We build, run and repair our own robot cells that feed steel sheet and plate to presses and lasers.
We need an air-operated gripper that holds the steel with a permanent magnet and lets go on command.

1. Holding force, straight pull: 500 N on 6 mm low-carbon plate and 250 N on 2 mm sheet. Payload on the plate is 12.8 kg, with a safety factor of about four.
2. The load stays held if air or electricity fails.
3. When released, the face pulls on the sheet with less than 1 N.
4. It works on 2 to 6 bar, and releases thick plate at 2 bar. Proof pressure is 9 bar.
5. It grips or releases within 0.5 s.
6. It fits within 60 x 60 mm and 70 mm from mounting face to work, and weighs at most 550 g.
7. It bolts to our adapters: four M5 on a 38 mm square at the end away from the work, with a 20 mm boss 1.5 mm high and a 4 mm pin 20 mm off centre. Two opposite sides also take four M5 each, 24 mm across by 28 mm along, the first row 10 mm from that end.
8. Our hoses end in G1/8 fittings with 15 mm seals.
9. It takes our 4 mm round cylinder switches, so that the controller can tell gripped from released.
10. The robot may press it on a stack with 300 N.
11. It works from -10 to 60 °C on lightly oiled sheet, which must not stick to the face.
12. Our fitters can change the parts that wear with hand tools.
13. We need 2,000 a year.

The maker should be a general pneumatics firm with machining, sheet-metal work, moulding, welding and assembly. It should have suppliers for castings, forgings, profiles, heat treatment, coatings, magnets, seals, springs and electronics.

---

**What sets the size**

Holding a load without air is easy with a permanent magnet. Letting go is the hard case: at 2 bar, with thick plate still on the face, air must drag the magnet away from steel that wants to keep it. That case and the 70 mm height shape everything else.

I look first at a magnet carriage pulled by a separate air cylinder behind it. The cylinder adds its own stroke to the length. With the 24 mm stroke I settle on below, a 63 mm gripper becomes about 87 mm. So the piston itself carries the magnet, with no rod.

A spring return would save a hose. A spring that releases would drop the load when air fails. A spring that grips would oppose the release, where I have almost nothing to spare. The piston is therefore double-acting, fed by a bistable 5/2 valve outside, which stays where it is when power fails.

**Two poles in one face**

The work must bridge two poles. I choose a ring magnet of 26.9 mm outside, 19 mm inside and 18.5 mm length, magnetised radially between a steel core and a steel sleeve. Magnetised along its axis, the same ring would offer 285 mm² of pole area. Radially its inner surface offers π × 19 × 18.5 = 1,104 mm². Six bought N45M arcs make up the ring.

Forward, the core slips over a fixed centre pole and the sleeve's nose enters a fixed outer pole. Each overlaps by 7 mm with 0.5 mm of gap a side. An aluminium ring joins the two poles, because a steel one would short them.

The flat faces of the poles are 194 and 437 mm². For 500 N they need a flux of √(2μ₀ × 500 / (1/194 + 1/437 per mm²)) = 0.41 mWb. In the 16 mm stem of the centre pole that is 2.0 T, about as much as mild steel carries. A 14 mm stem would need 2.7 T, well beyond that. The magnet has to give only about 0.31 T over its mean surface, so the steel limits the hold.

The 2 mm sheet is less certain. Around the centre pole it saturates at about π × 16.5 × 2 mm² × 2 T = 0.21 mWb. Spread evenly, that gives only about 130 N. Flux crowds towards the pole edges, which raises the force, and I estimate 265 N. A field calculation must come first, then a measurement; if either falls short, the centre pole must be wider, with the core, magnet and release pull worked out afresh.

**Letting go at 2 bar**

I estimate the magnet's greatest pull on the piston at 110 N and greased seal drag at 30 N. At 0.2 MPa, 140 N needs 700 mm², a bore of 29.9 mm. A 25 mm bore gives 98 N and fails. A 32 mm bore gives 804 mm² and 161 N. A 40 mm bore with the same walls and port land would be 60.5 mm deep, beyond the limit. I take 32 mm, which leaves 21 N in hand.

To keep the pull that low, a urethane damper holds the core's floor 1.5 mm off the centre pole. At the same moment the sleeve's shoulder meets a ring damper.

The stroke is 24 mm: 7 mm to leave the poles and 17 mm of distance, so that the field at the face dies away. Behind, a steel latch disc attracts the parked piston with an estimated 42 N, so released also stays released without air. The two should not touch: the seal holder's hub lands on a third damper and leaves 0.5 mm all round the disc.

**The moving piston**

Core and sleeve are free-cutting steel, turned and nickel plated, with the magnets bonded between them. The seal holder behind them is aluminium, because steel there would bridge core and sleeve. An M5 screw joins holder to core. At 2.5 N m it clamps with about 2.5 kN, against 483 N of thrust at 6 bar.

Two split acetal rings guide the piston. Their outer edges are 8.3 mm apart and the nose reaches 9.6 mm beyond them. With 0.1 mm of play the nose moves 0.05 + 9.6 × 0.1/8.3 = 0.17 mm sideways. Tolerances add to that, up to an estimated 0.41 mm of the 0.5 mm gap.

**The block and its air**

The body is a slice of 6063-T6 extrusion. Two thousand slices use at least 105 m of profile a year, and the die gives the four undercut switch slots that would otherwise need slot cutters. Spigot and bore are turned in one chucking. The bore is honed after the ports are cut, then hard anodised.

The ports need a raised land. They are 10.3 mm deep, and from the plain 25 mm face they would break into the 16 mm radius of the bore. From a face at 27.5 mm they leave 1.2 mm, or 1.05 mm where the hone's relief passes. At 9 bar a clamped disc of that size sees 0.75 × 0.9 × (4.4/1.05)² = 12 MPa.

Grip air passes a 1.2 mm drilling under the floor. Choked, it limits the piston to about 0.8 × 0.58 × 343 m/s × 1.13/804 = 0.22 m/s. Throttles on the valve set 0.1 m/s. Release air climbs the wall to a ring recess and enters through slits in the ring damper.

**Closing the front**

The joining ring is also a pressure wall. At 9 bar it carries 0.9 × π/4 × 30.5² = 658 N, plus the work's pull on the centre pole. With equal flux the smaller face takes the larger share, 500 × 437/(194 + 437) = 346 N. A press fit only 2 mm long is a poor thing to trust with that. Instead the ring is swaged into a groove in each pole. Shear in a full outer bead is 1,004/(π × 30.5 × 1) = 10.5 MPa. Pressing with 300 N puts 5.8 MPa on the inner bead. How well the beads fill is still to be proved. Bending of the 2.3 mm ring between the poles has yet to be worked out, and may call for a thicker one.

A milled aluminium cover clamps the outer pole's flange on the spigot. Four M4 screws at 0.7 N m give 0.7/(0.2 × 0.004) × 4 = 3.5 kN, against 1.25 kN of air at proof and 0.5 kN of hold. The cover stands 0.2 mm off the body, so all the clamp goes to the flange. Its walls behind the switch slots are thin. I estimate 175 MPa there, and the torque must stay under 0.9 N m.

A moulded nitrile pad stands 0.2 mm above the poles, with notches to break the oil film. Squeezed flush, it pushes the work away, and the holding sums leave that out. Even in soft nitrile with a modulus of 2 MPa, some 480 mm² of land gives about 480 × 2 × 0.2/4.7 = 41 N. The estimate for 2 mm sheet has only 15 N to spare, so the lands must be made lower or narrower. The piston seal, O-rings and screws are bought. The gripper has no cable of its own.

**Putting it together and taking it apart**

The latch disc, with its damper, is pressed to the floor of the bore. Holder, core and sleeve are joined, the magnets slid in one by one under a brass guide and bonded, and a thin aluminium ring closes them. The greased piston goes in, then the ring damper, front seal, swaged pole group, cover and screws. The pad goes on last, since it overhangs the screw heads.

For service the same order runs backwards. About 0.09 MPa at the grip port overcomes latch and drag and lifts the piston. On line air of up to 6 bar, a piston that sticks and then frees could shoot out of the open bore at the fitter. The service instructions therefore have the air shut off and vented, then both hoses taken off before the cover, and the piston lifted with a small hand pump on the grip port, never with line air. Pad, piston seal, front seal and guide rings can then be changed. The pole group and the bonded magnet group are replaced whole. Switches slide in from the mounting end, so they must be fitted before an adapter covers it.

**Check against the brief**

- 500 N and 12.8 kg on plate: to be tested; the steel is at its limit, and the pad's push has still to come off. The safety factor is 500/125.6 = 4.0.
- 250 N on 2 mm sheet: not met on the estimates, as 265 N less 41 N of pad push leaves 224 N. The pad's lands must be lower or narrower; then it is to be tested, as the least certain figure.
- Hold without air: the magnet draws the piston forward while work lies on the poles; to be tested on thin sheet with the air cut.
- Residual pull under 1 N: estimated 0.3 N, to be tested.
- Release at 2 bar: 161 N against an estimated 140 N, to be tested with cold grease.
- Proof at 9 bar: the sums hold for port wall, screws and bead shear; the ring's bending is open, and the swaged joint is to be tested.
- 0.5 s: travel takes 24/100 = 0.24 s; valve and filling time are to be tested.
- Size: met, 50 x 52.5 x 62.7 mm against 60 x 60 x 70 mm.
- Mass: 483 g budgeted against 550 g, to be weighed.
- Adapter threads, boss, pin and G1/8: met, with M5 on a 38 mm square and 24 x 28 mm at the sides from 10 mm up, a 20 mm recess 2 mm deep, a 4 mm hole 20 mm off centre and a 16 mm land for the 15 mm seals.
- Switches: they fit. One 4 mm from the mounting end should show release, and one 20 mm from it should go off at full grip. Both points are to be tested; near mid-length a switch can be on at both ends.
- 300 N pressing: low stress in the bead, subject to the same bending sum and swaging test.
- Temperature and oily sheet: to be tested.
- Hand-tool service: met for pad, piston seal, front seal, guide rings and ring damper; picking out the two snapped-in dampers, one of them deep in the bore, is to be tested.
- 2,000 a year: the processes suit it and the maker's trades; machine hours are still to be worked out.

One more weak spot is the rear damper. At 6 bar it takes (483 + 42)/62 mm² = 8.5 MPa, and it must not lose its 0.5 mm of clearance under that load, under 12.4 MPa at proof pressure, or as it ages. The urethane's grade is not set yet and must be chosen for that. The ring damper meets the sleeve's shoulder on a band only 0.45 mm wide, so its wear needs a test too.

design.py (build123d, millimetres) builds the pieces and their assembly, and ends with product, the parts list, where each made piece names the folder of its shop programs. Its other words: bodies: what moves as one, the first standing still; joins: how the copies of a body hold; joints: a tree, each at 0 in the pose drawn; flexible: thin and springy; stops: copies that meet at the end of a range; order: each copy with the way it comes from, and how far; show: about six seconds of the product at work; set: formed after fitting; carries: the load of its use; yearly: how many are made in a year; spec: the ratings, loads, sizes and flows of such a product; drives: what moves each axis; tools: tool points with their payload.

FILE: design.py
"""Pneumatic magnetic gripper, 32 mm bore.

A rodless double-acting piston carries a radially magnetised ring magnet. Forward, it nests into
two steel poles and the face holds steel sheet; back, it latches to a steel disc and the face lets go."""

from math import pi, radians, tan

from build123d import *


# General
BORE = 32
STROKE = 24
EDGE = 0.3  # edge break and small lead-in
LEAD_IN = 0.5
PILOT_PLAY = 0.08  # off the diameter of each spigot, with room for the coats
BOND_PLAY = 0.1  # off the diameter, for the adhesive
PITCH = {4: 0.7, 5: 0.8}  # ISO 261 coarse threads
THREAD_RUN_OUT = 3  # pitches drilled beyond the full thread
TAP_LEAD = 1.5  # pitches that a bottoming tap goes beyond it

# Body: extruded section
BODY_SIDE = 50
BODY_LENGTH = 48
BODY_CORNER = 3.5
PROFILE_R = 0.5
CHANNEL_WIDTH = 9.5
CHANNEL_DEPTH = 0.7
LAND_WIDTH = 16  # port land, flat over the 15 that a G1/8 seal takes
LAND_HEIGHT = 2.5
SWITCH_PITCH = 23
SWITCH_D = 4.3  # C-slot for 4 mm round cylinder switches, which slide in from the head
SWITCH_MOUTH = 3
SWITCH_DEPTH = 2.5  # to the slot's centre
SWITCH_LIP_R = 0.4

# Body: mounting threads, M5 x 0.8, and what locates the head on its adapter
MOUNT_THREAD = 5
MOUNT_DEPTH = 8
SIDE_PITCH = 24
SIDE_ROWS = (10, 38)
HEAD_PITCH = 38
CENTRING_D = 20  # H8 recess
CENTRING_DEPTH = 2
DOWEL_D = 4  # H7, for an ISO 2338 pin
DOWEL_DEPTH = 5
DOWEL_OFFSET = 20
DOWEL_DRILL = 3.8
DOWEL_DRILL_DEPTH = 6

# Body: spigot, bore and air ways
SPIGOT_D = 44
SPIGOT_HEIGHT = 4.5
GLAND_D = 42  # step for the front seal
GLAND_DEPTH = 1.2
BORE_LEAD = 1.2  # length of the piston seal's lead-in
BORE_LEAD_ANGLE = 20
RELIEF_D = 32.3  # run-out for the hone, behind the seal's track
RELIEF_WIDTH = 1.5
GALLERY_D = 36.4  # middle of the ring recess for the release air
GALLERY_WIDTH = 2
GALLERY_DEPTH = 2
FLOOR = 6
HEAD_RECESS_D = 10  # clears the piston screw
HEAD_RECESS_DEPTH = 2
PORT_THREAD = 9.728  # G1/8 port to ISO 16030
PORT_PITCH = 0.907
PORT_DRILL = 8.8
PORT_THREAD_DEPTH = 7.5  # full thread, where the standard asks 7.4
PORT_DEPTH = 10.3
GRIP_PORT_Z = 8
RELEASE_PORT_Z = 36
AIR_D = 1.8  # release drilling and holes of the latch disc
ORIFICE_D = 1.2  # cross drilling of the grip air, which limits the piston's speed
CROSS_DRILLING_Z = 4.4
RISER_D = 4  # wide enough for a drill that reaches down the bore
RISER_DEPTH = 2.5
AIR_CIRCLE = 26  # riser, air groove and holes of the latch disc

# Front cover
COVER_SIDE = 49.5
COVER_THICKNESS = 9.8
COVER_GAP = 0.2  # open seam: the cover bears on the pole's flange alone; spigot, flange and pocket each hold 0.05
COVER_CORNER = 3.4
COVER_EDGE = 0.2
COVER_SLOT = 4.6
COVER_SLOT_DEPTH = 3.5  # the wall behind it carries the clamp's bending
COVER_BORE = 40.2
SCREW_PITCH = 38
COVER_THREAD = 4
COVER_THREAD_DEPTH = 11
SCREW_HOLE = 4.5
COUNTERBORE_D = 8
COUNTERBORE_DEPTH = 4.5

# Poles and joining ring
POLE_D = 40
POLE_BORE = 29.6
POLE_LENGTH = 10
POLE_FLANGE = 3
POLE_EDGE = 0.4
CENTRE_POLE_D = 16  # thick enough to take the flux with little pull on the piston
COLLAR_D = 18  # the centre pole's shoulder against the joining ring
POLE_GAP = 0.5  # a side, between the piston and each pole
JOINT_OUTER = 30.5
JOINT_INNER = 16.5
JOINT_SEAT = 2.5
JOINT_THICKNESS = 2.3  # leaves the poles standing proud
SWAGE_WIDTH = 1  # groove in each pole that the ring is swaged into
SWAGE_DEPTH = 0.3
SWAGE_LAND = 0.6

# Pad
PAD_D = 49.5
PAD_HEIGHT = 4.7  # its lands stand 0.2 proud of the poles
PAD_EDGE_R = 0.3
PAD_LIP_D = 38
PAD_LIP_HEIGHT = 2.7
NOTCHES = 12
NOTCH_WIDTH = 2
NOTCH_DEPTH = 0.5
PAD_TURN = 17  # the pad sits at any angle in its groove

# Piston: core, magnet, sleeve and end ring
PISTON_D = 31.5
MAGNET_OUTER = 27
MAGNET_INNER = 19
MAGNET_LENGTH = 18.5
MAGNETS = 6
MAGNET_ARC = 59
END_RING_THICKNESS = 0.5
END_RING_PLAY = 0.4
CORE_RECESS_DEPTH = 8.5
CORE_SPIGOT_D = 8
CORE_SPIGOT_LENGTH = 3.5  # ends clear of the socket's floor: the core seats on its shoulder and shuts the gland
CORE_THREAD = 5
CORE_THREAD_DEPTH = 8.3
CORE_DRILL_DEPTH = 9.6
NOSE_LENGTH = 8.5
SKIRT_BORE = 29
SKIRT_LENGTH = 0.8
WEAR_GROOVE_D = 30
WEAR_GROOVE_WIDTH = 3
WEAR_GROOVES = (1, 6.5)  # from the magnet's back
WEAR_RING_WIDTH = 2.8
WEAR_RING_PLAY = 0.1  # of which the coats take 0.04
WEAR_RING_SPLIT = 1.5

# Piston: seal holder
HOLDER_THICKNESS = 6.5
HOLDER_RIM = 5.5
HOLDER_HOLE = 5.5
SOCKET_DEPTH = 4
HUB_D = 13
RECESS_D = 22  # takes the latch disc's boss
RECESS_DEPTH = 4.5
DISH_WIDTH = 2  # cone of the recess and of the boss
DISH_ANGLE = 30
SEAL_GROOVE_D = 24  # standard groove 32 x 24 x 3.25 of compact pneumatic piston seals
SEAL_GROOVE_WIDTH = 3.25
CORE_GLAND_D = 12  # a counterbore in the holder instead of a face groove in the core
CORE_GLAND_DEPTH = 1.1

# Latch disc
LATCH_D = 31  # passes through the bore
LATCH_PRESS = 0.06  # interference in the body before plating and anodising
LATCH_THICKNESS = 3.5
LATCH_GAP = 0.5  # all round the retracted seal holder
LATCH_HOLE = 9.5
AIR_GROOVE_WIDTH = 3
AIR_GROOVE_DEPTH = 1
AIR_HOLES = 4

# Dampers
RING_DAMPER_OUTER = 38.2
RING_DAMPER_INNER = POLE_BORE
RING_DAMPER_THICKNESS = 1.5
RIB_INNER = 35  # the rib centres the damper in the ring recess
RIB_HEIGHT = 0.7
SLITS = 12
SLIT_WIDTH = 1.5
SLIT_DEPTH = 0.7
REAR_DAMPER_D = 14
REAR_DAMPER_HEIGHT = 2
REAR_BEAD_D = 14.8
REAR_BEAD_HEIGHT = 1
CENTRE_DAMPER_D = 10
CENTRE_DAMPER_HEIGHT = 4
CENTRE_DAMPER_PROUD = 1.5  # keeps the core's floor so far from the pole that 2 bar pulls it away
CENTRE_DAMPER_VENT = 2  # lets the air out of the pocket
CENTRE_BEAD_D = 10.8
CENTRE_BEAD_HEIGHT = REAR_BEAD_HEIGHT

# Bought parts
COVER_SCREW = dict(d=COVER_THREAD, length=16, head=7, key=3)  # ISO 4762
PISTON_SCREW = dict(d=CORE_THREAD, length=10, head=8.5, key=4)  # ISO 4762
FRONT_SEAL = dict(bore=39, cord=1.5)
CORE_SEAL = dict(bore=8, cord=1.5)
PISTON_SEAL_WIDTH = 3
PISTON_SEAL_BEAD = 1.8
PISTON_SEAL_WAIST = 1.5
PISTON_SEAL_SQUEEZE = 0.2  # at each of its two beads

# Sizes that follow
CHANNEL_FLOOR = CHANNEL_WIDTH - 2 * CHANNEL_DEPTH
CORE_D = MAGNET_INNER - BOND_PLAY
CORE_RECESS_D = CENTRE_POLE_D + 2 * POLE_GAP
NOSE_D = POLE_BORE - 2 * POLE_GAP
CORE_LENGTH = MAGNET_LENGTH + END_RING_THICKNESS
SHOULDER = CORE_LENGTH - NOSE_LENGTH
CORE_FLOOR = CORE_LENGTH - CORE_RECESS_DEPTH
CENTRE_DAMPER_SEAT = CORE_FLOOR + CENTRE_DAMPER_PROUD - CENTRE_DAMPER_HEIGHT
SEAL_LAND = (HOLDER_RIM - SEAL_GROOVE_WIDTH) / 2
DISH_RISE = DISH_WIDTH * tan(radians(DISH_ANGLE))
BOSS_D = RECESS_D - 2 * LATCH_GAP
LATCH_HEIGHT = LATCH_THICKNESS + RECESS_DEPTH
REAR_DAMPER_SEAT = LATCH_THICKNESS + LATCH_GAP - REAR_DAMPER_HEIGHT
JOINT_FLOOR = POLE_LENGTH - JOINT_SEAT
PAD_GROOVE = COVER_GAP + COVER_THICKNESS - SPIGOT_HEIGHT
COVER_POCKET = SPIGOT_HEIGHT + POLE_FLANGE - COVER_GAP
COVER_SLOT_SPAN = COVER_SIDE - 2 * COVER_SLOT_DEPTH + COVER_SLOT
BORE_MOUTH = BORE + 2 * BORE_LEAD * tan(radians(BORE_LEAD_ANGLE))
PORT_FACE = BODY_SIDE / 2 + LAND_HEIGHT
PORT_TAPPED = PORT_THREAD_DEPTH + TAP_LEAD * PORT_PITCH
SWITCH_SPAN = BODY_SIDE - 2 * SWITCH_DEPTH

# Heights above the head face
POLE_Z = BODY_LENGTH + SPIGOT_HEIGHT
GLAND_Z = POLE_Z - GLAND_DEPTH
LIP_Z = POLE_Z - RING_DAMPER_THICKNESS
COVER_Z = BODY_LENGTH + COVER_GAP
PAD_Z = COVER_Z + COVER_THICKNESS
HEIGHT = PAD_Z + PAD_HEIGHT
SEAT_Z = FLOOR + LATCH_THICKNESS
HOLDER_Z = SEAT_Z + LATCH_GAP
MAGNET_Z = HOLDER_Z + HOLDER_THICKNESS

UPRIGHT = (Align.CENTER, Align.CENTER, Align.MIN)


def disc(outer, inner=0, z=0):
    """Sketch of a disc or ring on the axis, at height z."""
    with BuildSketch(Plane.XY.offset(z), mode=Mode.PRIVATE) as sketch:
        Circle(outer / 2)
        if inner:
            Circle(inner / 2, mode=Mode.SUBTRACT)
    return sketch.sketch


def rims(builder, *places):
    """The round edges at each (diameter, height)."""
    circles = builder.edges().filter_by(GeomType.CIRCLE)
    return [e for e in circles for d, z in places if abs(2 * e.radius - d) < 1e-4 and (e.arc_center - Vector(0, 0, z)).length < 1e-4]


def tapped_depth(thread, depth):
    return depth + TAP_LEAD * PITCH[thread]


def drilled_depth(thread, depth):
    return depth + THREAD_RUN_OUT * PITCH[thread]


def tapped_holes(thread, depth):
    """A countersunk blind hole with full thread to that depth, at each current location."""
    CounterSinkHole(thread / 2, thread / 2 + EDGE, tapped_depth(thread, depth), counter_sink_angle=90)
    Hole((thread - PITCH[thread]) / 2, drilled_depth(thread, depth))


def body_outline():
    """The body's square with its corner flats and port land."""
    with BuildSketch(mode=Mode.PRIVATE) as outline:
        Rectangle(BODY_SIDE, BODY_SIDE)
        chamfer(outline.vertices(), BODY_CORNER)
        with Locations((0, BODY_SIDE / 2)):
            Rectangle(LAND_WIDTH, 2 * LAND_HEIGHT)
        fillet(outline.vertices(), PROFILE_R)
    return outline.sketch


def body_section():
    """The body's extruded section: two side channels and four switch slots."""
    outline = body_outline()
    with BuildSketch(mode=Mode.PRIVATE) as section:
        add(outline)
        with PolarLocations(BODY_SIDE / 2, 2):
            Polygon((0, -CHANNEL_WIDTH / 2), (0, CHANNEL_WIDTH / 2), (-CHANNEL_DEPTH, CHANNEL_FLOOR / 2), (-CHANNEL_DEPTH, -CHANNEL_FLOOR / 2), align=None, mode=Mode.SUBTRACT)
        with GridLocations(SWITCH_PITCH, SWITCH_SPAN, 2, 2):
            Circle(SWITCH_D / 2, mode=Mode.SUBTRACT)
        with GridLocations(SWITCH_PITCH, BODY_SIDE, 2, 2):
            Rectangle(SWITCH_MOUTH, 2 * SWITCH_DEPTH, mode=Mode.SUBTRACT)
        lips = [v for v in section.vertices() if abs(abs(abs(v.X) - SWITCH_PITCH / 2) - SWITCH_MOUTH / 2) < 1e-4]
        fillet(lips, SWITCH_LIP_R)
    return section.sketch


def cover_outline():
    """The cover's square with its corner flats, just inside the body's."""
    with BuildSketch(mode=Mode.PRIVATE) as outline:
        Rectangle(COVER_SIDE, COVER_SIDE)
        chamfer(outline.vertices(), COVER_CORNER)
    return outline.sketch


def cover_section():
    """The cover's section, with open slots that carry on the body's switch slots."""
    outline = cover_outline()
    with BuildSketch(mode=Mode.PRIVATE) as section:
        add(outline)
        with GridLocations(SWITCH_PITCH, COVER_SIDE, 2, 2):
            SlotOverall(2 * COVER_SLOT_DEPTH, COVER_SLOT, rotation=90, mode=Mode.SUBTRACT)
        corners = [v for v in section.vertices() if max(abs(v.X), abs(v.Y)) > COVER_SIDE / 2 - 1e-4]
        fillet(corners, PROFILE_R)
    return section.sketch


def make_body():
    with BuildPart() as body:
        extrude(body_outline(), BODY_LENGTH)
        ends = body.edges().group_by(Axis.Z)
        chamfer(ends[0] + ends[-1], EDGE)
        extrude(body_section(), BODY_LENGTH, mode=Mode.INTERSECT)
        # Spigot with the seal's step, the ring damper's seat and the air recess
        extrude(disc(SPIGOT_D - PILOT_PLAY, z=BODY_LENGTH), SPIGOT_HEIGHT)
        chamfer(rims(body, (SPIGOT_D - PILOT_PLAY, POLE_Z)), EDGE)
        extrude(disc(GLAND_D, z=GLAND_Z), GLAND_DEPTH, mode=Mode.SUBTRACT)
        extrude(disc(GALLERY_D + GALLERY_WIDTH, z=LIP_Z), RING_DAMPER_THICKNESS, mode=Mode.SUBTRACT)
        extrude(disc(GALLERY_D + GALLERY_WIDTH, GALLERY_D - GALLERY_WIDTH, LIP_Z), -GALLERY_DEPTH, mode=Mode.SUBTRACT)
        # Blind bore with the latch disc's seat
        with BuildSketch(Plane.XZ):
            Polygon((0, FLOOR), (LATCH_D / 2, FLOOR), (LATCH_D / 2, SEAT_Z - LEAD_IN), (BORE / 2, SEAT_Z), (BORE / 2, LIP_Z - BORE_LEAD), (BORE_MOUTH / 2, LIP_Z), (0, LIP_Z), align=None)
        revolve(axis=Axis.Z, mode=Mode.SUBTRACT)
        extrude(disc(RELIEF_D, z=SEAT_Z), RELIEF_WIDTH, mode=Mode.SUBTRACT)
        extrude(disc(HEAD_RECESS_D, z=FLOOR), -HEAD_RECESS_DEPTH, mode=Mode.SUBTRACT)
        # Centring recess and pin hole in the head face
        extrude(disc(CENTRING_D), CENTRING_DEPTH, mode=Mode.SUBTRACT)
        chamfer(rims(body, (CENTRING_D, 0)), EDGE)
        with Locations(Plane((DOWEL_OFFSET, 0, 0), z_dir=(0, 0, -1))):
            CounterSinkHole(DOWEL_D / 2, DOWEL_D / 2 + EDGE, DOWEL_DEPTH, counter_sink_angle=90)
            Hole(DOWEL_DRILL / 2, DOWEL_DRILL_DEPTH)
        # Threads for the cover, for head mounting and for side mounting
        with Locations((0, 0, BODY_LENGTH)), GridLocations(SCREW_PITCH, SCREW_PITCH, 2, 2):
            tapped_holes(COVER_THREAD, COVER_THREAD_DEPTH)
        with Locations(Rot(180, 0, 0)), GridLocations(HEAD_PITCH, HEAD_PITCH, 2, 2):
            tapped_holes(MOUNT_THREAD, MOUNT_DEPTH)
        rows = [Plane((side * BODY_SIDE / 2, 0, z), x_dir=(0, 1, 0), z_dir=(side, 0, 0)) for side in (-1, 1) for z in SIDE_ROWS]
        with Locations(*rows), GridLocations(SIDE_PITCH, 0, 2, 1):
            tapped_holes(MOUNT_THREAD, MOUNT_DEPTH)
        # G1/8 ports
        with Locations(*[Plane((0, PORT_FACE, z), z_dir=(0, 1, 0)) for z in (GRIP_PORT_Z, RELEASE_PORT_Z)]):
            CounterSinkHole(PORT_THREAD / 2, PORT_THREAD / 2 + EDGE, PORT_TAPPED, counter_sink_angle=90)
            Hole(PORT_DRILL / 2, PORT_DEPTH)
        # Grip air: under the floor, then up into the latch disc's groove
        with Locations(Plane((0, PORT_FACE, CROSS_DRILLING_Z), z_dir=(0, 1, 0))):
            Hole(ORIFICE_D / 2, PORT_FACE - AIR_CIRCLE / 2)
        with Locations((0, AIR_CIRCLE / 2, FLOOR)):
            Hole(RISER_D / 2, RISER_DEPTH)
        # Release air: up the wall into the ring recess
        with BuildSketch(Plane.XY.offset(RELEASE_PORT_Z)), Locations((0, GALLERY_D / 2)):
            Circle(AIR_D / 2)
        extrude(amount=LIP_Z - RELEASE_PORT_Z, mode=Mode.SUBTRACT)
    return body.part


def make_front_cover():
    with BuildPart() as cover:
        extrude(cover_section(), COVER_THICKNESS)
        ends = cover.edges().group_by(Axis.Z)
        chamfer(ends[0] + ends[-1], COVER_EDGE)
        extrude(disc(COVER_BORE), COVER_THICKNESS, mode=Mode.SUBTRACT)
        extrude(disc(SPIGOT_D), COVER_POCKET, mode=Mode.SUBTRACT)  # centres the outer pole on the body's spigot
        chamfer(rims(cover, (SPIGOT_D, 0), (COVER_BORE, COVER_POCKET)), EDGE)
        with Locations((0, 0, COVER_THICKNESS)), GridLocations(SCREW_PITCH, SCREW_PITCH, 2, 2):
            CounterBoreHole(SCREW_HOLE / 2, COUNTERBORE_D / 2, COUNTERBORE_DEPTH)
    return cover.part


def make_outer_pole():
    with BuildPart() as pole:
        extrude(disc(POLE_D, POLE_BORE), POLE_LENGTH)
        extrude(disc(SPIGOT_D - PILOT_PLAY, POLE_BORE), POLE_FLANGE)
        extrude(disc(POLE_D, PAD_LIP_D, PAD_GROOVE), PAD_LIP_HEIGHT, mode=Mode.SUBTRACT)
        extrude(disc(JOINT_OUTER, z=JOINT_FLOOR), JOINT_SEAT, mode=Mode.SUBTRACT)
        extrude(disc(JOINT_OUTER + 2 * SWAGE_DEPTH, z=JOINT_FLOOR + SWAGE_LAND), SWAGE_WIDTH, mode=Mode.SUBTRACT)
        chamfer(rims(pole, (POLE_D, POLE_LENGTH), (JOINT_OUTER, POLE_LENGTH)), POLE_EDGE)
        chamfer(rims(pole, (SPIGOT_D - PILOT_PLAY, 0), (SPIGOT_D - PILOT_PLAY, POLE_FLANGE), (POLE_BORE, 0)), EDGE)
    return pole.part


def make_centre_pole():
    with BuildPart() as pole:
        extrude(disc(CENTRE_POLE_D), POLE_LENGTH)
        extrude(disc(JOINT_INNER, z=JOINT_FLOOR), JOINT_SEAT)
        extrude(disc(COLLAR_D, z=JOINT_FLOOR), SWAGE_LAND)  # sets the face level with the outer pole's, and takes the air and the pull
        extrude(disc(JOINT_INNER, JOINT_INNER - 2 * SWAGE_DEPTH, JOINT_FLOOR + SWAGE_LAND), SWAGE_WIDTH, mode=Mode.SUBTRACT)
        chamfer(rims(pole, (JOINT_INNER, POLE_LENGTH), (CENTRE_POLE_D, 0)), POLE_EDGE)
    return pole.part


def make_joining_ring():
    """As swaged: it seats on a shoulder of each pole, and a bead on each rim fills the pole's groove."""
    with BuildPart() as ring:
        extrude(disc(JOINT_OUTER, JOINT_INNER), JOINT_THICKNESS)
        extrude(disc(COLLAR_D), SWAGE_LAND, mode=Mode.SUBTRACT)
        chamfer(rims(ring, (JOINT_OUTER, JOINT_THICKNESS), (JOINT_INNER, JOINT_THICKNESS), (COLLAR_D, 0)), EDGE)
        extrude(disc(JOINT_OUTER + 2 * SWAGE_DEPTH, JOINT_INNER - 2 * SWAGE_DEPTH, SWAGE_LAND), SWAGE_WIDTH)
    return ring.part


def make_pad():
    with BuildPart() as pad:
        extrude(disc(PAD_D, POLE_D), PAD_HEIGHT)
        extrude(disc(POLE_D, PAD_LIP_D), PAD_LIP_HEIGHT)
        fillet(rims(pad, (PAD_D, 0), (PAD_D, PAD_HEIGHT), (POLE_D, PAD_HEIGHT)), PAD_EDGE_R)
        chamfer(rims(pad, (PAD_LIP_D, 0)), LEAD_IN)
        with BuildSketch(Plane.XY.offset(PAD_HEIGHT)), PolarLocations((PAD_D + POLE_D) / 4, NOTCHES):
            Rectangle(PAD_D - POLE_D, NOTCH_WIDTH)
        extrude(amount=-NOTCH_DEPTH, mode=Mode.SUBTRACT)  # the notches keep oily sheet from sticking
    return pad.part


def make_ring_damper():
    with BuildPart() as damper:
        extrude(disc(RING_DAMPER_OUTER, RING_DAMPER_INNER), RING_DAMPER_THICKNESS)
        extrude(disc(RING_DAMPER_OUTER, RIB_INNER), -RIB_HEIGHT)
        chamfer(rims(damper, (RING_DAMPER_OUTER, -RIB_HEIGHT), (RIB_INNER, -RIB_HEIGHT)), EDGE)
        with BuildSketch(Plane.XY.offset(-RIB_HEIGHT)), PolarLocations(RIB_INNER / 2, SLITS):
            Rectangle(RING_DAMPER_OUTER - RING_DAMPER_INNER, SLIT_WIDTH)
        extrude(amount=RIB_HEIGHT + SLIT_DEPTH, mode=Mode.SUBTRACT)  # the slits pass the release air into the bore
    return damper.part


def make_latch_disc():
    with BuildPart() as latch:
        extrude(disc(LATCH_D + LATCH_PRESS, LATCH_HOLE), LATCH_THICKNESS)
        extrude(disc(BOSS_D, LATCH_HOLE), LATCH_HEIGHT)
        with Locations((0, 0, LATCH_HEIGHT - DISH_RISE)):
            Cone(REAR_DAMPER_D / 2, REAR_DAMPER_D / 2 + DISH_WIDTH, DISH_RISE, align=UPRIGHT, mode=Mode.SUBTRACT)
        extrude(disc(REAR_DAMPER_D, z=REAR_DAMPER_SEAT), LATCH_HEIGHT, mode=Mode.SUBTRACT)
        extrude(disc(REAR_BEAD_D, z=REAR_DAMPER_SEAT), REAR_BEAD_HEIGHT, mode=Mode.SUBTRACT)
        # The ring groove meets the body's riser however the disc is turned
        extrude(disc(AIR_CIRCLE + AIR_GROOVE_WIDTH, AIR_CIRCLE - AIR_GROOVE_WIDTH), AIR_GROOVE_DEPTH, mode=Mode.SUBTRACT)
        with PolarLocations(AIR_CIRCLE / 2, AIR_HOLES):
            Hole(AIR_D / 2)
        chamfer(rims(latch, (LATCH_D + LATCH_PRESS, 0)), LEAD_IN)
        chamfer(rims(latch, (BOSS_D, LATCH_HEIGHT), (LATCH_D + LATCH_PRESS, LATCH_THICKNESS)), EDGE)
    return latch.part


def make_rear_damper():
    with BuildPart() as damper:
        extrude(disc(REAR_DAMPER_D, LATCH_HOLE), REAR_DAMPER_HEIGHT)
        extrude(disc(REAR_BEAD_D, LATCH_HOLE), REAR_BEAD_HEIGHT)
        chamfer(rims(damper, (REAR_BEAD_D, 0)), LEAD_IN)
    return damper.part


def make_core():
    with BuildPart() as core:
        extrude(disc(CORE_D), CORE_LENGTH)
        extrude(disc(CORE_SPIGOT_D - PILOT_PLAY), -CORE_SPIGOT_LENGTH)
        extrude(disc(CORE_RECESS_D, z=CORE_FLOOR), CORE_RECESS_DEPTH, mode=Mode.SUBTRACT)  # nests over the centre pole
        extrude(disc(CENTRE_DAMPER_D, z=CENTRE_DAMPER_SEAT), CENTRE_DAMPER_HEIGHT, mode=Mode.SUBTRACT)
        extrude(disc(CENTRE_BEAD_D, z=CENTRE_DAMPER_SEAT), CENTRE_BEAD_HEIGHT, mode=Mode.SUBTRACT)
        chamfer(rims(core, (CORE_D, 0), (CORE_D, CORE_LENGTH), (CORE_SPIGOT_D - PILOT_PLAY, -CORE_SPIGOT_LENGTH)), EDGE)
        chamfer(rims(core, (CORE_RECESS_D, CORE_LENGTH), (CENTRE_DAMPER_D, CORE_FLOOR)), EDGE)
        with Locations(Plane((0, 0, -CORE_SPIGOT_LENGTH), z_dir=(0, 0, -1))):
            CounterSinkHole(CORE_THREAD / 2, CORE_THREAD / 2 + EDGE, CORE_THREAD_DEPTH, counter_sink_angle=90)
            Hole((CORE_THREAD - PITCH[CORE_THREAD]) / 2, CORE_DRILL_DEPTH)
    return core.part


def make_centre_damper():
    with BuildPart() as damper:
        extrude(disc(CENTRE_DAMPER_D, CENTRE_DAMPER_VENT), CENTRE_DAMPER_HEIGHT)
        extrude(disc(CENTRE_BEAD_D, CENTRE_DAMPER_VENT), CENTRE_BEAD_HEIGHT)
        chamfer(rims(damper, (CENTRE_BEAD_D, 0)), LEAD_IN)
        fillet(rims(damper, (CENTRE_DAMPER_D, CENTRE_DAMPER_HEIGHT)), EDGE)
    return damper.part


def make_sleeve():
    with BuildPart() as sleeve:
        extrude(disc(NOSE_D, MAGNET_OUTER), CORE_LENGTH)  # the nose enters the outer pole
        extrude(disc(PISTON_D, MAGNET_OUTER), SHOULDER)
        extrude(disc(PISTON_D, SKIRT_BORE), -SKIRT_LENGTH)
        for z in WEAR_GROOVES:
            extrude(disc(PISTON_D, WEAR_GROOVE_D, z), WEAR_GROOVE_WIDTH, mode=Mode.SUBTRACT)
        chamfer(rims(sleeve, (PISTON_D, -SKIRT_LENGTH), (PISTON_D, SHOULDER)), LEAD_IN)  # each spreads the wear ring of its end
        chamfer(rims(sleeve, (NOSE_D, CORE_LENGTH), (MAGNET_OUTER, CORE_LENGTH), (SKIRT_BORE, -SKIRT_LENGTH), (MAGNET_OUTER, 0)), EDGE)
    return sleeve.part


def make_end_ring():
    with BuildPart() as ring:
        extrude(disc(MAGNET_OUTER - END_RING_PLAY, CORE_D + END_RING_PLAY), END_RING_THICKNESS)
    return ring.part


def make_wear_ring():
    with BuildPart() as ring:
        extrude(disc(BORE - WEAR_RING_PLAY, WEAR_GROOVE_D), WEAR_RING_WIDTH)
        chamfer(rims(ring, (WEAR_GROOVE_D, WEAR_RING_WIDTH)), LEAD_IN)
        with BuildSketch(), Locations((BORE / 2, 0)):
            Rectangle(BORE / 2, WEAR_RING_SPLIT)
        extrude(amount=WEAR_RING_WIDTH, mode=Mode.SUBTRACT)
    return ring.part


def make_seal_holder():
    with BuildPart() as holder:
        extrude(disc(PISTON_D, HOLDER_HOLE), HOLDER_RIM)
        extrude(disc(SKIRT_BORE - PILOT_PLAY, HOLDER_HOLE), HOLDER_THICKNESS)
        extrude(disc(PISTON_D, SEAL_GROOVE_D, SEAL_LAND), SEAL_GROOVE_WIDTH, mode=Mode.SUBTRACT)
        extrude(disc(CORE_SPIGOT_D, z=HOLDER_THICKNESS), -SOCKET_DEPTH, mode=Mode.SUBTRACT)
        extrude(disc(CORE_GLAND_D, z=HOLDER_THICKNESS), -CORE_GLAND_DEPTH, mode=Mode.SUBTRACT)
        with BuildSketch(Plane.XZ):
            Polygon((HUB_D / 2, 0), (RECESS_D / 2, 0), (RECESS_D / 2, RECESS_DEPTH), (HUB_D / 2 + DISH_WIDTH, RECESS_DEPTH), (HUB_D / 2, RECESS_DEPTH - DISH_RISE), align=None)
        revolve(axis=Axis.Z, mode=Mode.SUBTRACT)
        chamfer(rims(holder, (PISTON_D, 0)), LEAD_IN)
        chamfer(rims(holder, (PISTON_D, HOLDER_RIM), (SKIRT_BORE - PILOT_PLAY, HOLDER_THICKNESS)), EDGE)
        chamfer(rims(holder, (CORE_SPIGOT_D, HOLDER_THICKNESS - CORE_GLAND_DEPTH)), EDGE)
    return holder.part


def make_magnet():
    with BuildPart() as magnet:
        with BuildSketch(Plane.XZ), Locations((MAGNET_INNER / 2, 0)):
            Rectangle((MAGNET_OUTER - BOND_PLAY - MAGNET_INNER) / 2, MAGNET_LENGTH, align=Align.MIN)
        revolve(axis=Axis.Z, revolution_arc=MAGNET_ARC)
        chamfer(magnet.edges().filter_by(GeomType.CIRCLE), EDGE)
    return magnet.part


def make_piston_seal():
    """At its free size: two sealing beads and the waist between them."""
    inner = SEAL_GROOVE_D / 2 - PISTON_SEAL_SQUEEZE + PISTON_SEAL_BEAD / 2
    outer = BORE / 2 + PISTON_SEAL_SQUEEZE - PISTON_SEAL_BEAD / 2
    with BuildPart() as seal:
        with BuildSketch(Plane.XZ):
            with Locations((inner, 0), (outer, 0)):
                Ellipse(PISTON_SEAL_BEAD / 2, PISTON_SEAL_WIDTH / 2)
            with Locations(((inner + outer) / 2, 0)):
                Rectangle(outer - inner, PISTON_SEAL_WAIST)
        revolve(axis=Axis.Z)
    return seal.part


def make_o_ring(bore, cord):
    with BuildPart() as ring:
        Torus((bore + cord) / 2, cord / 2)
    return ring.part


def make_cap_screw(d, length, head, key):
    with BuildPart() as screw:
        extrude(disc(head), d)
        extrude(disc(d), -length)
        chamfer(rims(screw, (head, d), (d, -length)), d / 10)
        with BuildSketch(Plane.XY.offset(d)):
            RegularPolygon(key / 2, 6, major_radius=False)
        extrude(amount=-0.55 * d, mode=Mode.SUBTRACT)
    return screw.part


if __name__ == "__main__":
    magnet, wear_ring, cover_screw = make_magnet(), make_wear_ring(), make_cap_screw(**COVER_SCREW)
    assembly = Compound(children=[
        Location((0, 0, 0)) * make_body(),  # Body-1
        Location((0, 0, FLOOR)) * make_latch_disc(),  # Latch disc-1
        Location((0, 0, FLOOR + REAR_DAMPER_SEAT)) * make_rear_damper(),  # Rear damper-1
        Location((0, 0, MAGNET_Z)) * make_core(),  # Core-1
        *[Location((0, 0, MAGNET_Z)) * place * magnet for place in PolarLocations(0, MAGNETS)],  # Magnet
        Location((0, 0, MAGNET_Z)) * make_sleeve(),  # Sleeve-1
        Location((0, 0, MAGNET_Z + MAGNET_LENGTH)) * make_end_ring(),  # End ring-1
        Location((0, 0, MAGNET_Z + CENTRE_DAMPER_SEAT)) * make_centre_damper(),  # Centre damper-1
        Location((0, 0, MAGNET_Z - CORE_GLAND_DEPTH / 2)) * make_o_ring(**CORE_SEAL),  # Core seal-1
        Location((0, 0, HOLDER_Z)) * make_seal_holder(),  # Seal holder-1
        Location((0, 0, HOLDER_Z + HOLDER_RIM / 2)) * make_piston_seal(),  # Piston seal-1
        Location((0, 0, HOLDER_Z), (180, 0, 0)) * make_cap_screw(**PISTON_SCREW),  # Piston screw-1
        Location((0, 0, MAGNET_Z + WEAR_GROOVES[0] + (WEAR_GROOVE_WIDTH - WEAR_RING_WIDTH) / 2)) * wear_ring,  # Wear ring-1
        Location((0, 0, MAGNET_Z + WEAR_GROOVES[1] + (WEAR_GROOVE_WIDTH + WEAR_RING_WIDTH) / 2), (0, 180, 0)) * wear_ring,  # Wear ring-2
        Location((0, 0, LIP_Z)) * make_ring_damper(),  # Ring damper-1
        Location((0, 0, GLAND_Z + GLAND_DEPTH / 2)) * make_o_ring(**FRONT_SEAL),  # Front seal-1
        Location((0, 0, POLE_Z)) * make_outer_pole(),  # Outer pole-1
        Location((0, 0, POLE_Z)) * make_centre_pole(),  # Centre pole-1
        Location((0, 0, POLE_Z + JOINT_FLOOR)) * make_joining_ring(),  # Joining ring-1
        Location((0, 0, COVER_Z)) * make_front_cover(),  # Front cover-1
        *[Location((0, 0, PAD_Z - COUNTERBORE_DEPTH)) * place * cover_screw for place in GridLocations(SCREW_PITCH, SCREW_PITCH, 2, 2)],  # Cover screw
        Location((0, 0, PAD_Z), (0, 0, PAD_TURN)) * make_pad(),  # Pad-1
    ])

# Ratings
LEAST_BAR, USUAL_BAR, TOP_BAR, PROOF_BAR = 2, 5, 6, 9
NEWTONS_A_BAR = pi * BORE**2 / 4 / 10
HOLDING_FORCE = 500  # on 6 mm low-carbon plate; half of it on 2 mm sheet
PISTON_PULL = 110  # the magnet's greatest pull against release, with that plate lying on the poles
SEAL_DRAG = 30  # greased
PRESSING_LOAD = 300
PAYLOAD = 12.8  # kg, a quarter of the holding force

UP, DOWN = [0, 0, 1], [0, 0, -1]
POLE_STEEL = {"material": "free-cutting steel 11SMnPb30", "finish": "nickel"}
ANODISED = "#d6d4cc satin anodised aluminium"
URETHANE = {"material": "TPU", "finish": "#d9b45a plastic"}
MAGNET_COPIES = [f"Magnet-{k + 1}" for k in range(MAGNETS)]
WEAR_RING_COPIES = ["Wear ring-1", "Wear ring-2"]

product = {
    "name": "Pneumatic magnetic gripper, 32 mm bore",
    "yearly": 2000,
    "pieces": {
        "Body": {"folder": "body", "material": "aluminium 6063-T6", "finish": ANODISED},  # bore honed to H8 and Ra 0.4; hard anodised, undyed
        "Front cover": {"folder": "front_cover", "material": "aluminium 6061-T6", "finish": ANODISED},
        "Outer pole": {"folder": "outer_pole", **POLE_STEEL},
        "Centre pole": {"folder": "centre_pole", **POLE_STEEL},
        "Joining ring": {"folder": "joining_ring", "material": "aluminium 5052-H32", "finish": "#b3aaa0 aluminium", "set": True},
        "Pad": {"folder": "pad", "material": "rubber NBR", "finish": "black rubber"},
        "Latch disc": {"folder": "latch_disc", **POLE_STEEL},
        "Core": {"folder": "core", **POLE_STEEL},
        "Sleeve": {"folder": "sleeve", **POLE_STEEL},
        "End ring": {"folder": "end_ring", "material": "aluminium 5052-H32", "finish": "aluminium"},
        "Seal holder": {"folder": "seal_holder", "material": "aluminium 6061-T6", "finish": "aluminium"},
        "Wear ring": {"folder": "wear_ring", "material": "acetal (POM)", "finish": "white plastic", "flexible": True},
        "Ring damper": {"folder": "ring_damper", **URETHANE},
        "Centre damper": {"folder": "centre_damper", **URETHANE},
        "Rear damper": {"folder": "rear_damper", **URETHANE},
        "Magnet": {"bought": "NdFeB arc magnet N45M, 26.9 x 19 x 18.5, 59 deg, north inward, NiCuNi", "material": "sintered neodymium", "finish": "nickel", "grams": 6.5},
        "Piston seal": {"bought": "compact low-friction double-acting pneumatic piston seal 32 x 24 x 3.25, NBR 72 Shore A, 10 bar, greased", "material": "rubber NBR", "finish": "black rubber", "grams": 1.1},
        "Front seal": {"bought": "ORING 39x1.5", "material": "rubber NBR"},
        "Core seal": {"bought": "ORING 8x1.5", "material": "rubber NBR"},
        "Piston screw": {"bought": "ISO4762 M5x10"},  # 2.5 N m, with thread locker
        "Cover screw": {"bought": "ISO4762 M4x16", "finish": "stainless steel"},  # 0.7 N m, crosswise, with thread locker: 3.5 kN on the pole's flange, against 1.25 kN at proof pressure
    },
    "bodies": {
        "housing": ["Body-1"],
        "piston": ["Core-1", *MAGNET_COPIES, "Sleeve-1", "End ring-1", "Centre damper-1", "Core seal-1", "Seal holder-1", "Piston seal-1", "Piston screw-1", *WEAR_RING_COPIES],
    },
    "joins": [
        ["Latch disc-1", "Body-1", "press"],
        ["Rear damper-1", "Latch disc-1", "snap"],
        *[[copy, steel, "glue"] for copy in MAGNET_COPIES for steel in ("Core-1", "Sleeve-1")],
        *[["End ring-1", copy, "glue"] for copy in MAGNET_COPIES],
        ["Centre damper-1", "Core-1", "snap"],
        *[[copy, "Sleeve-1", "snap"] for copy in WEAR_RING_COPIES],
        # The ring is swaged into both poles in one stroke, on anaerobic sealant that keeps it airtight from -10 to 60 C
        ["Joining ring-1", "Outer pole-1", "stake"],
        ["Joining ring-1", "Centre pole-1", "stake"],
        ["Pad-1", "Outer pole-1", "snap"],
    ],
    # The round piston is also free to turn, which changes nothing in its work
    "joints": [{"name": "stroke", "type": "slide", "on": "housing", "moves": "piston", "at": [0, 0, MAGNET_Z], "axis": UP, "range": [0, STROKE]}],
    "stops": [
        {"joint": "stroke", "at": 0, "between": ["Seal holder-1", "Rear damper-1"]},
        {"joint": "stroke", "at": STROKE, "between": ["Sleeve-1", "Ring damper-1"]},
        {"joint": "stroke", "at": STROKE, "between": ["Centre damper-1", "Centre pole-1"]},
    ],
    # Supply: air at 2 to 6 bar from a bistable 5/2 valve outside, through the two G1/8 ports. There is no
    # electric part or cable; with the air cut, the magnet keeps the piston on the latch disc, or forward while it holds work.
    # Optional switches read the working magnet: one 4 from the head is on only near release, and one 20 from the head is off only at full grip.
    # The speed is that set on the valve's exhaust throttles; without them the orifice allows about 220 mm/s.
    "drives": [{"joint": "stroke", "by": ["Body-1", "Seal holder-1"], "rated": round(USUAL_BAR * NEWTONS_A_BAR), "peak": round(TOP_BAR * NEWTONS_A_BAR), "speed": 100, "brake": False}],
    "tools": [{"on": "Outer pole-1", "at": [0, 0, HEIGHT], "payload_kg": PAYLOAD}],
    "order": [
        {"put": ["Body-1"]},
        {"group": "latch", "steps": [
            {"put": ["Latch disc-1"]},
            {"put": ["Rear damper-1"], "from": UP, "travel": 10},
        ]},
        {"put": ["@latch"], "from": UP, "travel": 55},
        {"group": "holder", "steps": [
            {"put": ["Seal holder-1"]},
            {"put": ["Piston seal-1"], "from": DOWN, "travel": 10},  # greased, over a fitting cone that centres in the holder's recess
            {"put": ["Core seal-1"], "from": UP, "travel": 10},
        ]},
        {"group": "sleeve", "steps": [
            {"put": ["Sleeve-1"]},
            {"put": ["Wear ring-1"], "from": DOWN, "travel": 10},  # each from its own end, chamfer first
            {"put": ["Wear ring-2"], "from": UP, "travel": 20},
        ]},
        {"group": "piston", "steps": [
            {"put": ["Core-1"]},
            {"put": ["Centre damper-1"], "from": UP, "travel": 15},
            {"put": ["@holder"], "from": DOWN, "travel": 10},
            {"put": ["Piston screw-1"], "from": DOWN, "travel": 15},
            {"put": ["@sleeve"], "from": UP, "travel": 25},
            # Core and sleeve now form a ring pocket. A brass guide holds the sleeve down and brass dummies fill the pocket;
            # each segment takes a dummy's place, down to the holder. Adhesive is wicked in afterwards and cures under the guide.
            *[{"put": [copy], "from": UP, "travel": 25} for copy in MAGNET_COPIES],
            {"put": ["End ring-1"], "from": UP, "travel": 10},
        ]},
        {"put": ["@piston"], "from": UP, "travel": 55},  # bore, seal and wear rings greased for life: 0.5 g of lithium cylinder grease, NLGI 2
        {"put": ["Ring damper-1"], "from": UP, "travel": 10},
        {"put": ["Front seal-1"], "from": UP, "travel": 10},
        {"group": "poles", "steps": [
            {"put": ["Outer pole-1"]},
            {"put": ["Joining ring-1"], "from": UP, "travel": 10},
            {"put": ["Centre pole-1"], "from": DOWN, "travel": 15},  # up to its collar; then the ring is swaged
        ]},
        {"put": ["@poles"], "from": UP, "travel": 15},
        {"put": ["Front cover-1"], "from": UP, "travel": 20},
        {"put": [f"Cover screw-{k}" for k in (1, 2, 3, 4)], "from": UP, "travel": 30},
        {"put": ["Pad-1"], "from": UP, "travel": 10},
    ],
    "show": [
        {"move": {"stroke": STROKE}, "seconds": 1.5},
        {"move": {"stroke": STROKE}, "seconds": 1},
        {"move": {"stroke": 0}, "seconds": 1.5},
        {"move": {"stroke": STROKE}, "seconds": 0.5},
        {"move": {"stroke": STROKE}, "seconds": 1},
        {"move": {"stroke": 0}, "seconds": 0.5},
    ],
    "carries": [{"on": ["Outer pole-1", "Centre pole-1"], "newtons": PRESSING_LOAD}],
    "spec": {
        "size": [BODY_SIDE, BODY_SIDE + LAND_HEIGHT, HEIGHT],
        "grams": 483,
        "mates": [["Body-1", "G1/8"], ["Body-1", "M5"]],
        "work": [{"drive": "stroke", "by": "fluid", "out": "stroke", "travel": STROKE, "newtons": PISTON_PULL + SEAL_DRAG, "rated": round(LEAST_BAR * NEWTONS_A_BAR)}],
        "loads": [
            {"in": "Body-1", "bar": PROOF_BAR},
            {"on": "Outer pole-1", "newtons": HOLDING_FORCE, "way": UP},
            {"on": "Centre pole-1", "newtons": HOLDING_FORCE / 2, "way": UP},
            {"on": "Centre pole-1", "newtons": PRESSING_LOAD, "way": DOWN},
            {"joint": "stroke", "newtons": round(TOP_BAR * NEWTONS_A_BAR)},
        ],
        "flows": [
            {"of": "air", "bar": TOP_BAR, "in": [0, PORT_FACE - 2, GRIP_PORT_Z], "out": [0, -AIR_CIRCLE / 2, SEAT_Z], "bore": 1},
            {"of": "air", "bar": TOP_BAR, "in": [0, PORT_FACE - 2, RELEASE_PORT_Z], "out": [0, 0, BODY_LENGTH]},
        ],
    },
}
